Hello,

We build 19-inch racks and flight cases, and our customers keep stripping the threads in the mounting rails. We want a cage nut: a replaceable M6 thread that snaps into the rail's square hole and stays there while equipment is screwed on from the front. We need 2,000,000 a year, and it has to be a cheap item.

The holes are 9.5 mm square, in steel rails 3 mm thick, or 2.8 to 3.2 mm with paint and tolerance. The closest holes are 12.7 mm apart, one above the other, and neighbouring holes must be usable together. Once fitted, it may take up 15 mm of width and 7 mm of depth behind the rail. In front, nothing may stand more than 1 mm proud of the rail before the equipment goes on.

The screws are ordinary M6 x 1, tightened to 4.5 N m, and we want at least three full turns of thread. Holes in equipment can be out by 0.25 mm in any direction, and the thread must follow. A fitter may lean on the screw with 80 N to start it. Once the equipment is in place nobody can reach behind to hold anything, so the thread must not spin or fall out.

Fitting and removal are done from behind by finger and thumb, without tools and without disturbing the neighbours. Please keep the pinch to 40 N, also for one that has been tightened. The racks travel in damp lorries and stand in cold halls, so bare steel that rusts is no use.

The maker is a pressed-parts and fastener works. Its tools cannot bend sheet to an inside radius under one and a half times the thickness, and there is no labour for hand assembly.

Regards,
Purchasing, rack hardware

The designer's answer:

**What the screw does to it**

At 4.5 N m an M6 screw clamps with about T/(0.2d) = 4.5/(0.2 × 0.006) = 3,750 N. I size for 4,000 N. The starting push acts the other way, out of the back of the rail; I take 100 N for the 80 N asked. The third load is the fitter's pinch, which has to move the catches clear of the hole with 40 N at most.

These loads want opposite things. The thread needs solid steel, and the catches need a thin spring.

**Two pieces, one of them loose**

A thread formed in the spring itself would be the cheapest, but a strip thin enough to pinch holds less than one turn at 1 mm pitch. A nut welded to the spring could not follow a misplaced hole, and the heat would soften the spring. So a square nut lies loose in a folded cage. The cage positions it and keeps it from turning, and the clamp load passes through the nut.

The cage is one cross-shaped blank. Two arms become legs that pass through the rail and hook in front of it. The other two become short flaps that hold the nut up and down. The legs must stand left and right: they measure 13.0 mm over their knees, which fits the 15 mm width but not the 12.7 mm hole pitch. The flaps measure 12.3 mm and go above and below.

**How big the nut can be**

The pitch sets the nut. The cage's base is 12.3 mm square, and the flaps stand upright on it, which leaves 0.4 mm between neighbours. Leaning out by only 2 degrees, they would reach 12.5 mm and halve that gap. Taking off two strips of 0.35 mm and a float of 0.3 mm each way leaves a nut 11 mm square.

A standard 10 mm square nut would save making one. But it would cover the rail beside a 9.5 mm hole by only 0.25 mm a side, and with 0.3 mm of float one edge would slip off its seat. The 11 mm nut covers 0.75 mm a side over a shoulder 9.2 mm wide: 4,000/(2 × 0.75 × 9.2) = 290 MPa. At full float one side is down to 0.45 mm and sees about 480 MPa, so it will bed in slightly.

The depth sets the thickness. A 4.2 mm nut with 1 mm of end play puts the cage's rear 5.9 mm behind the rail; a 6 mm nut would need 7.7 mm. Countersinks 0.3 mm deep at both ends leave 3.6 turns of thread.

**Legs that pinch, necks that grip**

Each leg leans out by 4 degrees, turns inward as a shoulder behind the rail, runs forward through the hole as a neck and ends in a hook. The hook reaches 1.05 mm past the hole's edge. It stands about 8.3 mm above the leg's root, so it clears the hole after roughly 1.05/8.3 rad, or 7.2 degrees. At 7.5 degrees the hooks span just under 9.5 mm. A little further on, the nut's sides stop the legs.

Strip thickness decides the pinch. With 0.35 mm I estimate 28 N at the knees. Stiffness goes with the cube of thickness, so 0.5 mm strip would need nearly three times that.

The necks flare by 14 degrees and stand 0.2 mm past the hole's front edge on each side. They therefore stay pressed outward and draw the shoulders against the rail. In a 2.8 mm rail about 0.15 mm of that remains. Fitted in a 3 mm rail, each hook still overlaps it by 0.85 mm.

The hooks lie flat, about 3.3 mm from the shoulders, which leaves about 0.1 mm to drop over a 3.2 mm rail. Hooks sloping back at 30 degrees would stand almost 0.5 mm higher and break the 1 mm limit. When the screw is tightened, the equipment presses the flat hooks down onto the rail.

**Keeping the nut from spinning**

The nut's diagonal is over 14 mm and the cage is 11.6 mm wide inside, so the nut turns only a few degrees before its corners meet the walls. The cage in turn is keyed in the hole by the feet of its necks, 9.2 mm wide in 9.5 mm. They also let it slide only 0.15 mm up or down; feet 8.6 mm wide would allow 0.45 mm, and close neighbours would touch. The legs' roots stay 9 mm wide, to leave room for the reliefs beside them. Above its foot the neck tapers to 6.4 mm at the hook, which makes it easy to find the hole.

The base has a 7 mm hole for the screw's end. That leaves 0.5 mm a side, twice the 0.25 mm by which the equipment's holes can be out.

**Making two million cages**

The cage is C45 strip, blanked and folded soft in a progressive die, then hardened and tempered to about 46 HRC. At this volume the die pays for itself, and laser cutting would not. The legs lie along the strip so that their bends cross the grain. The screw's hole serves the die's pilots, and the carriers run from flap to flap.

Every bend has the works' minimum inside radius, 0.525 mm. Reliefs of 0.75 mm radius at the cross's inner corners end just before the bends begin, so the corners do not tear and the legs flex apart from the flaps. Zinc with yellow passivation keeps off rust. The cage is baked after plating, because hard spring steel can crack from the hydrogen that plating leaves in it.

**Making two million nuts**

The nut is C10C cold-heading steel, formed from wire, pierced and tapped. It gets its strength from that cold work, so it stays out of the cage's furnace. Forming asks for blunt corners, here 1.5 mm in radius, and gives both countersinks for nothing. The rear is chamfered at 30 degrees outside a 9.5 mm circle to clear the cage's root bends. The front stays flat to its edges because it is the seat. It has the same zinc finish, kept thin so that the thread stays in gauge.

**Putting the nut in without hands**

Nothing is bought in; screws belong to the customer. Cages and nuts are plated separately and fed from bowls. The machine spreads each neck by 0.8 mm and tips the nut in at 45 degrees, chamfered face first, with one edge under a shoulder. The other edge then swings past the opposite neck. A straight push would need about twice the spread and overbend the legs. The legs close over the nut, and no rivet or weld is needed.

**Check against the request**

The model that follows still has the 0.35 mm strip. That must change, as noted below, before it is released for tooling, and Purchasing's answer on seized screws must be in by then too.

- *Hole and rail, 9.5 mm and 2.8 to 3.2 mm:* met up to 3 mm. To be tested at 3.2 mm, where the sizes leave only about 0.1 mm to spare: samples must be snapped into a 3.2 mm gauge plate.
- *Pitch of 12.7 mm:* to be tested. The cages measure 12.3 mm, with 0.4 mm between them when centred in their holes. Each cage can slide 0.15 mm up or down, which leaves close neighbours 0.4 − 2 × 0.15 = 0.1 mm. Two facing flaps that lean out by 1 degree would use that up, at 3 × tan 1° = 0.05 mm each, so their folds need a tolerance that runs inward only, which has yet to be set. Samples fitted in neighbouring holes and pushed together must stay clear of each other. They must also show that the necks' feet still enter a painted hole, because a coat of 0.15 mm on each edge would take up all their room.
- *Room behind, 15 × 7 mm:* met, 13.0 × 5.9 mm.
- *Proud of the front, 1 mm:* met, about 0.65 mm on a 3 mm rail and 0.85 mm on a 2.8 mm one.
- *Three turns of thread:* met, 3.6.
- *Misalignment of 0.25 mm:* met sideways, with 0.3 mm of float each way. Up and down it is to be tested: a cage that has sunk 0.15 mm in its hole leaves the nut only 0.15 mm upward, and the screw must lift the cage for the last 0.1 mm.
- *4.5 N m:* to be tested. The seat beds in at full float. The nut also spans the hole on two edges only, and its bending has still to be worked out.
- *Push of 80 N:* met. At 100 N each side carries 50 N, about 1.6 mm off the leg's line: 50 × 1.6/(9.2 × 0.35²/6) = 426 MPa, against a yield near 1,350 MPa. The thinner strip that the pinch calls for bears it too: even 0.25 mm, which would bring 68 N down to about 25 N, sees 80/(9.2 × 0.25²/6) = 835 MPa.
- *No spinning or falling out:* the nut cannot fall out, as it is 11 mm wide and the gap between the necks is 8 mm. Spinning is met once the screw clamps, when friction at the seat holds the nut. A screw that seizes before then can twist the cage out of the hole. I estimate 1.4 N m for feet 8.6 mm wide, and count on no more for the 9.2 mm ones, though they have less room to turn. That is the price of a cage that fingers can release. The need is missed there, and Purchasing must say how much twist the cage has to stand, because a firmer one takes a harder pinch.
- *Pinch of 40 N, without tools:* missed in an ordinary grip. I estimate 28 N new and 34 N after tightening, but only at the knees; halfway down the legs it takes at least twice as much. Fingertips cover the whole of so short a leg, so expect at least 2 × 28 = 56 N new and 2 × 34 = 68 N after tightening. The strip must be thinner, by as much as tightened samples pinched by hand show, and the cage will then twist out more easily.
- *Rust:* to be tested on plated samples.
- *Cheap:* not costed. There are two small pieces and no hand work.

One more weak spot: the first tightening leaves the hooks an estimated 0.15 mm lower, so a used cage may not snap into a 3.2 mm rail again. A rail that thick then needs a new cage. Drawing the hooks higher would not cure this, because the equipment would bend them down by that much more.

design.py (build123d, millimetres) builds the pieces and their assembly, and ends with product, the parts list, where each made piece names the folder of its shop programs. Its other words: bodies: what moves as one, the first standing still; joints: a tree, each at 0 in the pose drawn; after: joints that move first; holds_by: the pair that keeps a setting, or hand, or load; flexible: thin and springy; stops: copies that meet at the end of a range; order: each copy with the way it comes from, and how far; show: about six seconds of the product at work; stands: false if it is held, hung or bolted down; mounted: what a wall, door or bench holds; part_of: the larger machine; limbs: a latch, tab or flap that bends as part of its piece; yearly: how many are made in a year; spec: the ratings, loads, sizes and flows of such a product; turn: leaves its place by turning; tools: tool points with their payload.

FILE: design.py
"""M6 cage nut for 3 mm panels: a square nut that floats in a spring-steel cage."""
from math import cos, radians, sin, tan

from build123d import *


# Standard faces
THREAD, PITCH = 6, 1  # ISO metric M6 x 1, class 6H
RAIL_HOLE = 9.5  # square hole of a 19-inch rail to EIA-310
PANEL = 3

# Nut
NUT_FLATS = 11
NUT_THICK, NUT_CORNER_R = 4.2, 1.5
NUT_FACE_D, NUT_CHAMFER = 9.5, 30  # the rear is chamfered outside this circle, and so clears the cage's bends
SINK_D = 6.6  # 90 degree countersinks
SINK_DEPTH = (SINK_D - THREAD) / 2

# Cage
STRIP = 0.35
BEND_R = 1.5 * STRIP
BASE, BASE_HOLE = 12.3, 7  # square, over the roots of legs and flaps
RELIEF_R, CORNER_R = 0.75, 0.2
FLAP_W, FLAP_DEPTH = 9, 3  # upright, so 12.3 over the flaps, for the rail's closest hole pitch of 12.7
LEG_W, LEG_LEAN = 9, 4  # the shoulder is square to the leg; hole and screw draw the leg upright, and the shoulder then lies flat
END_PLAY = 1  # of the nut, between base and shoulders
NECK_LEAN = LEG_LEAN + 10  # flared, so that the necks draw the shoulders against the rail
SHOULDER_W, HOOK_W = 9.2, 6.4  # the leg widens to the shoulder and the neck tapers; the neck's foot is as wide as the shoulder, and keys the cage in the hole with 0.15 of play each way
PRELOAD = 0.2  # each free neck stands this far past the hole's front edge, and still presses in a 2.4 panel
HOOK_PLAY = 0.25  # the flat hooks clear the panel by this, so that they snap over a thick or coated one; the equipment's ear presses them down on it
HOOK_REACH = 1.05
HOOK_CLIP = 0.2

# Movement
FLOAT = (BASE - NUT_FLATS) / 2 - STRIP  # the nut shifts so far each way; it covers the rail by 0.75 a side, and 0.45 when shifted
TWIST = 4  # and turns so far before it meets the cage
SQUEEZE = 7.5  # degrees a leg: both hooks pass straight through the hole, at a pinch of under 30 N on the knees
TIP_IN = 45  # the nut is tipped in under one shoulder; a straight push would spread the legs past yield


def leaning(angle, height):
    """A run that rises by height and leans outward by angle."""
    return Vector(height * tan(radians(angle)), height)


# Corners of the strip's outer face, as (distance from the axis, height over the base)
SHOULDER_Z = 2 * STRIP + NUT_THICK + END_PLAY  # the back of the rail; once fitted, the shoulder's flat reaches past the hole's edge
CENTRE = Vector(0, 0)
ROOT = Vector(BASE / 2, 0)
FLAP_TIP = ROOT + Vector(0, FLAP_DEPTH)
GRIP = Vector(RAIL_HOLE / 2 + PRELOAD, SHOULDER_Z + PANEL)
NECK_ROOT = GRIP - leaning(NECK_LEAN, PANEL)
KNEE = ROOT + (NECK_ROOT - ROOT).project_to_line(leaning(LEG_LEAN, 1))
HOOK_ROOT = GRIP + leaning(NECK_LEAN, HOOK_PLAY)
HOOK_TIP = Vector(RAIL_HOLE / 2 + HOOK_REACH, HOOK_ROOT.Y)
AXIS_Z = FLAP_TIP.X  # height of the thread over the floor


def folded_strip(plane, corners, radii):
    """The strip's section, from the corners of its outer face."""
    with BuildSketch(plane) as section:
        with BuildLine():
            FilletPolyline(corners, radius=radii)
            offset(amount=STRIP, side=Side.LEFT)
        make_face()
    return section.sketch


def make_cage():
    """The base lies on z = 0 and the legs rise along the thread's axis."""
    outer_r, top = BEND_R + STRIP, HOOK_TIP.Y + STRIP
    with BuildPart() as cage:
        # Base, leg, shoulder, neck and hook
        arm = folded_strip(Plane.XZ, [CENTRE, ROOT, KNEE, NECK_ROOT, HOOK_ROOT, HOOK_TIP], [outer_r, outer_r, BEND_R, BEND_R])
        extrude(arm, RAIL_HOLE / 2, both=True)  # trimmed to width below
        # Tapered edges, and the hook's clipped corners
        with BuildSketch(Plane.YZ):
            Polygon((LEG_W / 2, 0), (BASE / 2, 0), (BASE / 2, top), (HOOK_W / 2, top),
                    (SHOULDER_W / 2, SHOULDER_Z + BEND_R), (LEG_W / 2, outer_r), align=None)
            mirror(about=Plane.YZ)
        extrude(amount=BASE, mode=Mode.SUBTRACT)
        tip = cage.faces().filter_by(Axis.X).sort_by(Axis.Z)[-1]
        chamfer(tip.edges().sort_by(SortBy.LENGTH)[:2], HOOK_CLIP)
        mirror(about=Plane.YZ)
        # Flaps with blunt corners
        extrude(folded_strip(Plane.YZ, [CENTRE, ROOT, FLAP_TIP], outer_r), FLAP_W / 2, both=True)
        tip = cage.faces().sort_by_distance((0, FLAP_TIP.X - STRIP / 2, FLAP_DEPTH))[0]
        fillet(tip.edges().sort_by(SortBy.LENGTH)[:2], CORNER_R)
        mirror(about=Plane.XZ)
        # Corner reliefs and the screw's hole
        fillet(cage.edges().filter_by(Axis.Z).group_by(Axis.Z)[0], RELIEF_R)
        Hole(BASE_HOLE / 2)
    return cage.part


def make_nut():
    """Stands on its chamfered rear at z = 0; the front bears on the shoulders and is flat out to its edges."""
    with BuildPart() as nut:
        with BuildSketch():
            RectangleRounded(NUT_FLATS, NUT_FLATS, NUT_CORNER_R)
        extrude(amount=NUT_THICK)
        # Chamfered rear
        flare = NUT_THICK / tan(radians(NUT_CHAMFER))
        Cone(NUT_FACE_D / 2, NUT_FACE_D / 2 + flare, NUT_THICK, align=(Align.CENTER, Align.CENTER, Align.MIN), mode=Mode.INTERSECT)
        # Thread and countersinks
        with Locations(-Plane.XY, Plane.XY.offset(NUT_THICK)):
            CounterSinkHole(THREAD / 2, SINK_D / 2, counter_sink_angle=90)
    return nut.part


if __name__ == "__main__":
    upright = Location((0, 0, AXIS_Z), (-90, 0, 0))  # the hooks point to +y, toward the rail
    resting = Location((0, FLOAT, STRIP + END_PLAY / 2))  # the loose nut lies on the lower flap until a screw centres it
    assembly = Compound(children=[
        upright * make_cage(),  # Cage-1
        upright * resting * make_nut(),  # Nut-1
    ])

YELLOW_ZINC = "#c4ad58 zinc"
product = {
    "name": "M6 cage nut for 3 mm panels",
    "yearly": 2000000,
    "pieces": {
        "Cage": {"folder": "cage", "material": "steel C45", "finish": YELLOW_ZINC, "flexible": True},
        "Nut": {"folder": "nut", "material": "cold-heading steel C10C", "finish": YELLOW_ZINC,
                "threads": [{"male": False, "d": THREAD, "pitch": PITCH, "from": [0, 0, SINK_DEPTH], "to": [0, 0, NUT_THICK - SINK_DEPTH]}]},
    },
    "bodies": {"cage": ["Cage-1"], "nut": ["Nut-1"]},
    "joints": [
        {"name": "float", "type": "turn-slide", "on": "cage", "moves": "nut", "at": [0, SHOULDER_Z / 2, AXIS_Z - FLOAT],
         "axis": [0, 0, 1], "about": [0, 1, 0], "range": {"slide": [0, 2 * FLOAT], "turn": [-TWIST, TWIST]},
         "after": {"float.slide": FLOAT}, "holds_by": "load"},
    ],
    "limbs": [
        # The legs bend along their length and the base bows; just past their range the nut's flats stop them
        {"name": name, "of": "Cage-1", "box": [[side * BASE_HOLE / 2, -RAIL_HOLE / 2, STRIP + BEND_R], [side * BASE, RAIL_HOLE / 2, BASE]],
         "at": [side * (BASE - STRIP) / 2, STRIP + BEND_R, AXIS_Z], "axis": [0, 0, side], "range": [0, SQUEEZE]}
        for name, side in (("left leg", -1), ("right leg", 1))
    ],
    "stops": [{"joint": joint, "at": at, "between": ["Nut-1", "Cage-1"]}
              for joint, at in (("float.slide", 0), ("float.slide", 2 * FLOAT), ("float.turn", -TWIST), ("float.turn", TWIST))],
    "order": [
        {"put": ["Cage-1"]},
        # The assembly machine holds the hooks apart, each neck by 0.8, and lets them spring back over the nut
        {"put": ["Nut-1"], "from": [cos(radians(TIP_IN)), sin(radians(TIP_IN)), 0], "travel": BASE,
         "turn": {"at": [-NECK_ROOT.X, SHOULDER_Z / 2, AXIS_Z], "axis": [0, 0, 1], "angle": TIP_IN}},
    ],
    "show": [
        {"move": {"left leg": SQUEEZE, "right leg": SQUEEZE}, "seconds": 1.2},
        {"move": {"left leg": 0, "right leg": 0}, "seconds": 0.6},
        {"move": {"float.slide": 2 * FLOAT}, "seconds": 1},
        {"move": {"float.slide": FLOAT}, "seconds": 0.6},
        {"move": {"float.turn": -TWIST}, "seconds": 0.8},
        {"move": {"float.turn": TWIST}, "seconds": 0.8},
        {"move": {"float.turn": 0}, "seconds": 0.5},
        {"move": {"float.slide": 0}, "seconds": 0.5},
    ],
    "stands": False,
    "mounted": ["Cage-1"],
    "part_of": "19-inch rack",
    "spec": {
        "grams": 4,
        "mates": [["Nut-1", "M6"]],
        "loads": [{"on": "Nut-1", "newtons": 4000, "way": [0, 1, 0]},
                  {"on": "Nut-1", "newtons": 100, "way": [0, -1, 0]}],  # the push that starts the screw
        "swap": {"pull": [0, -1, 0], "grip": "Cage-1", "release": "left leg", "tools": False},
    },
}
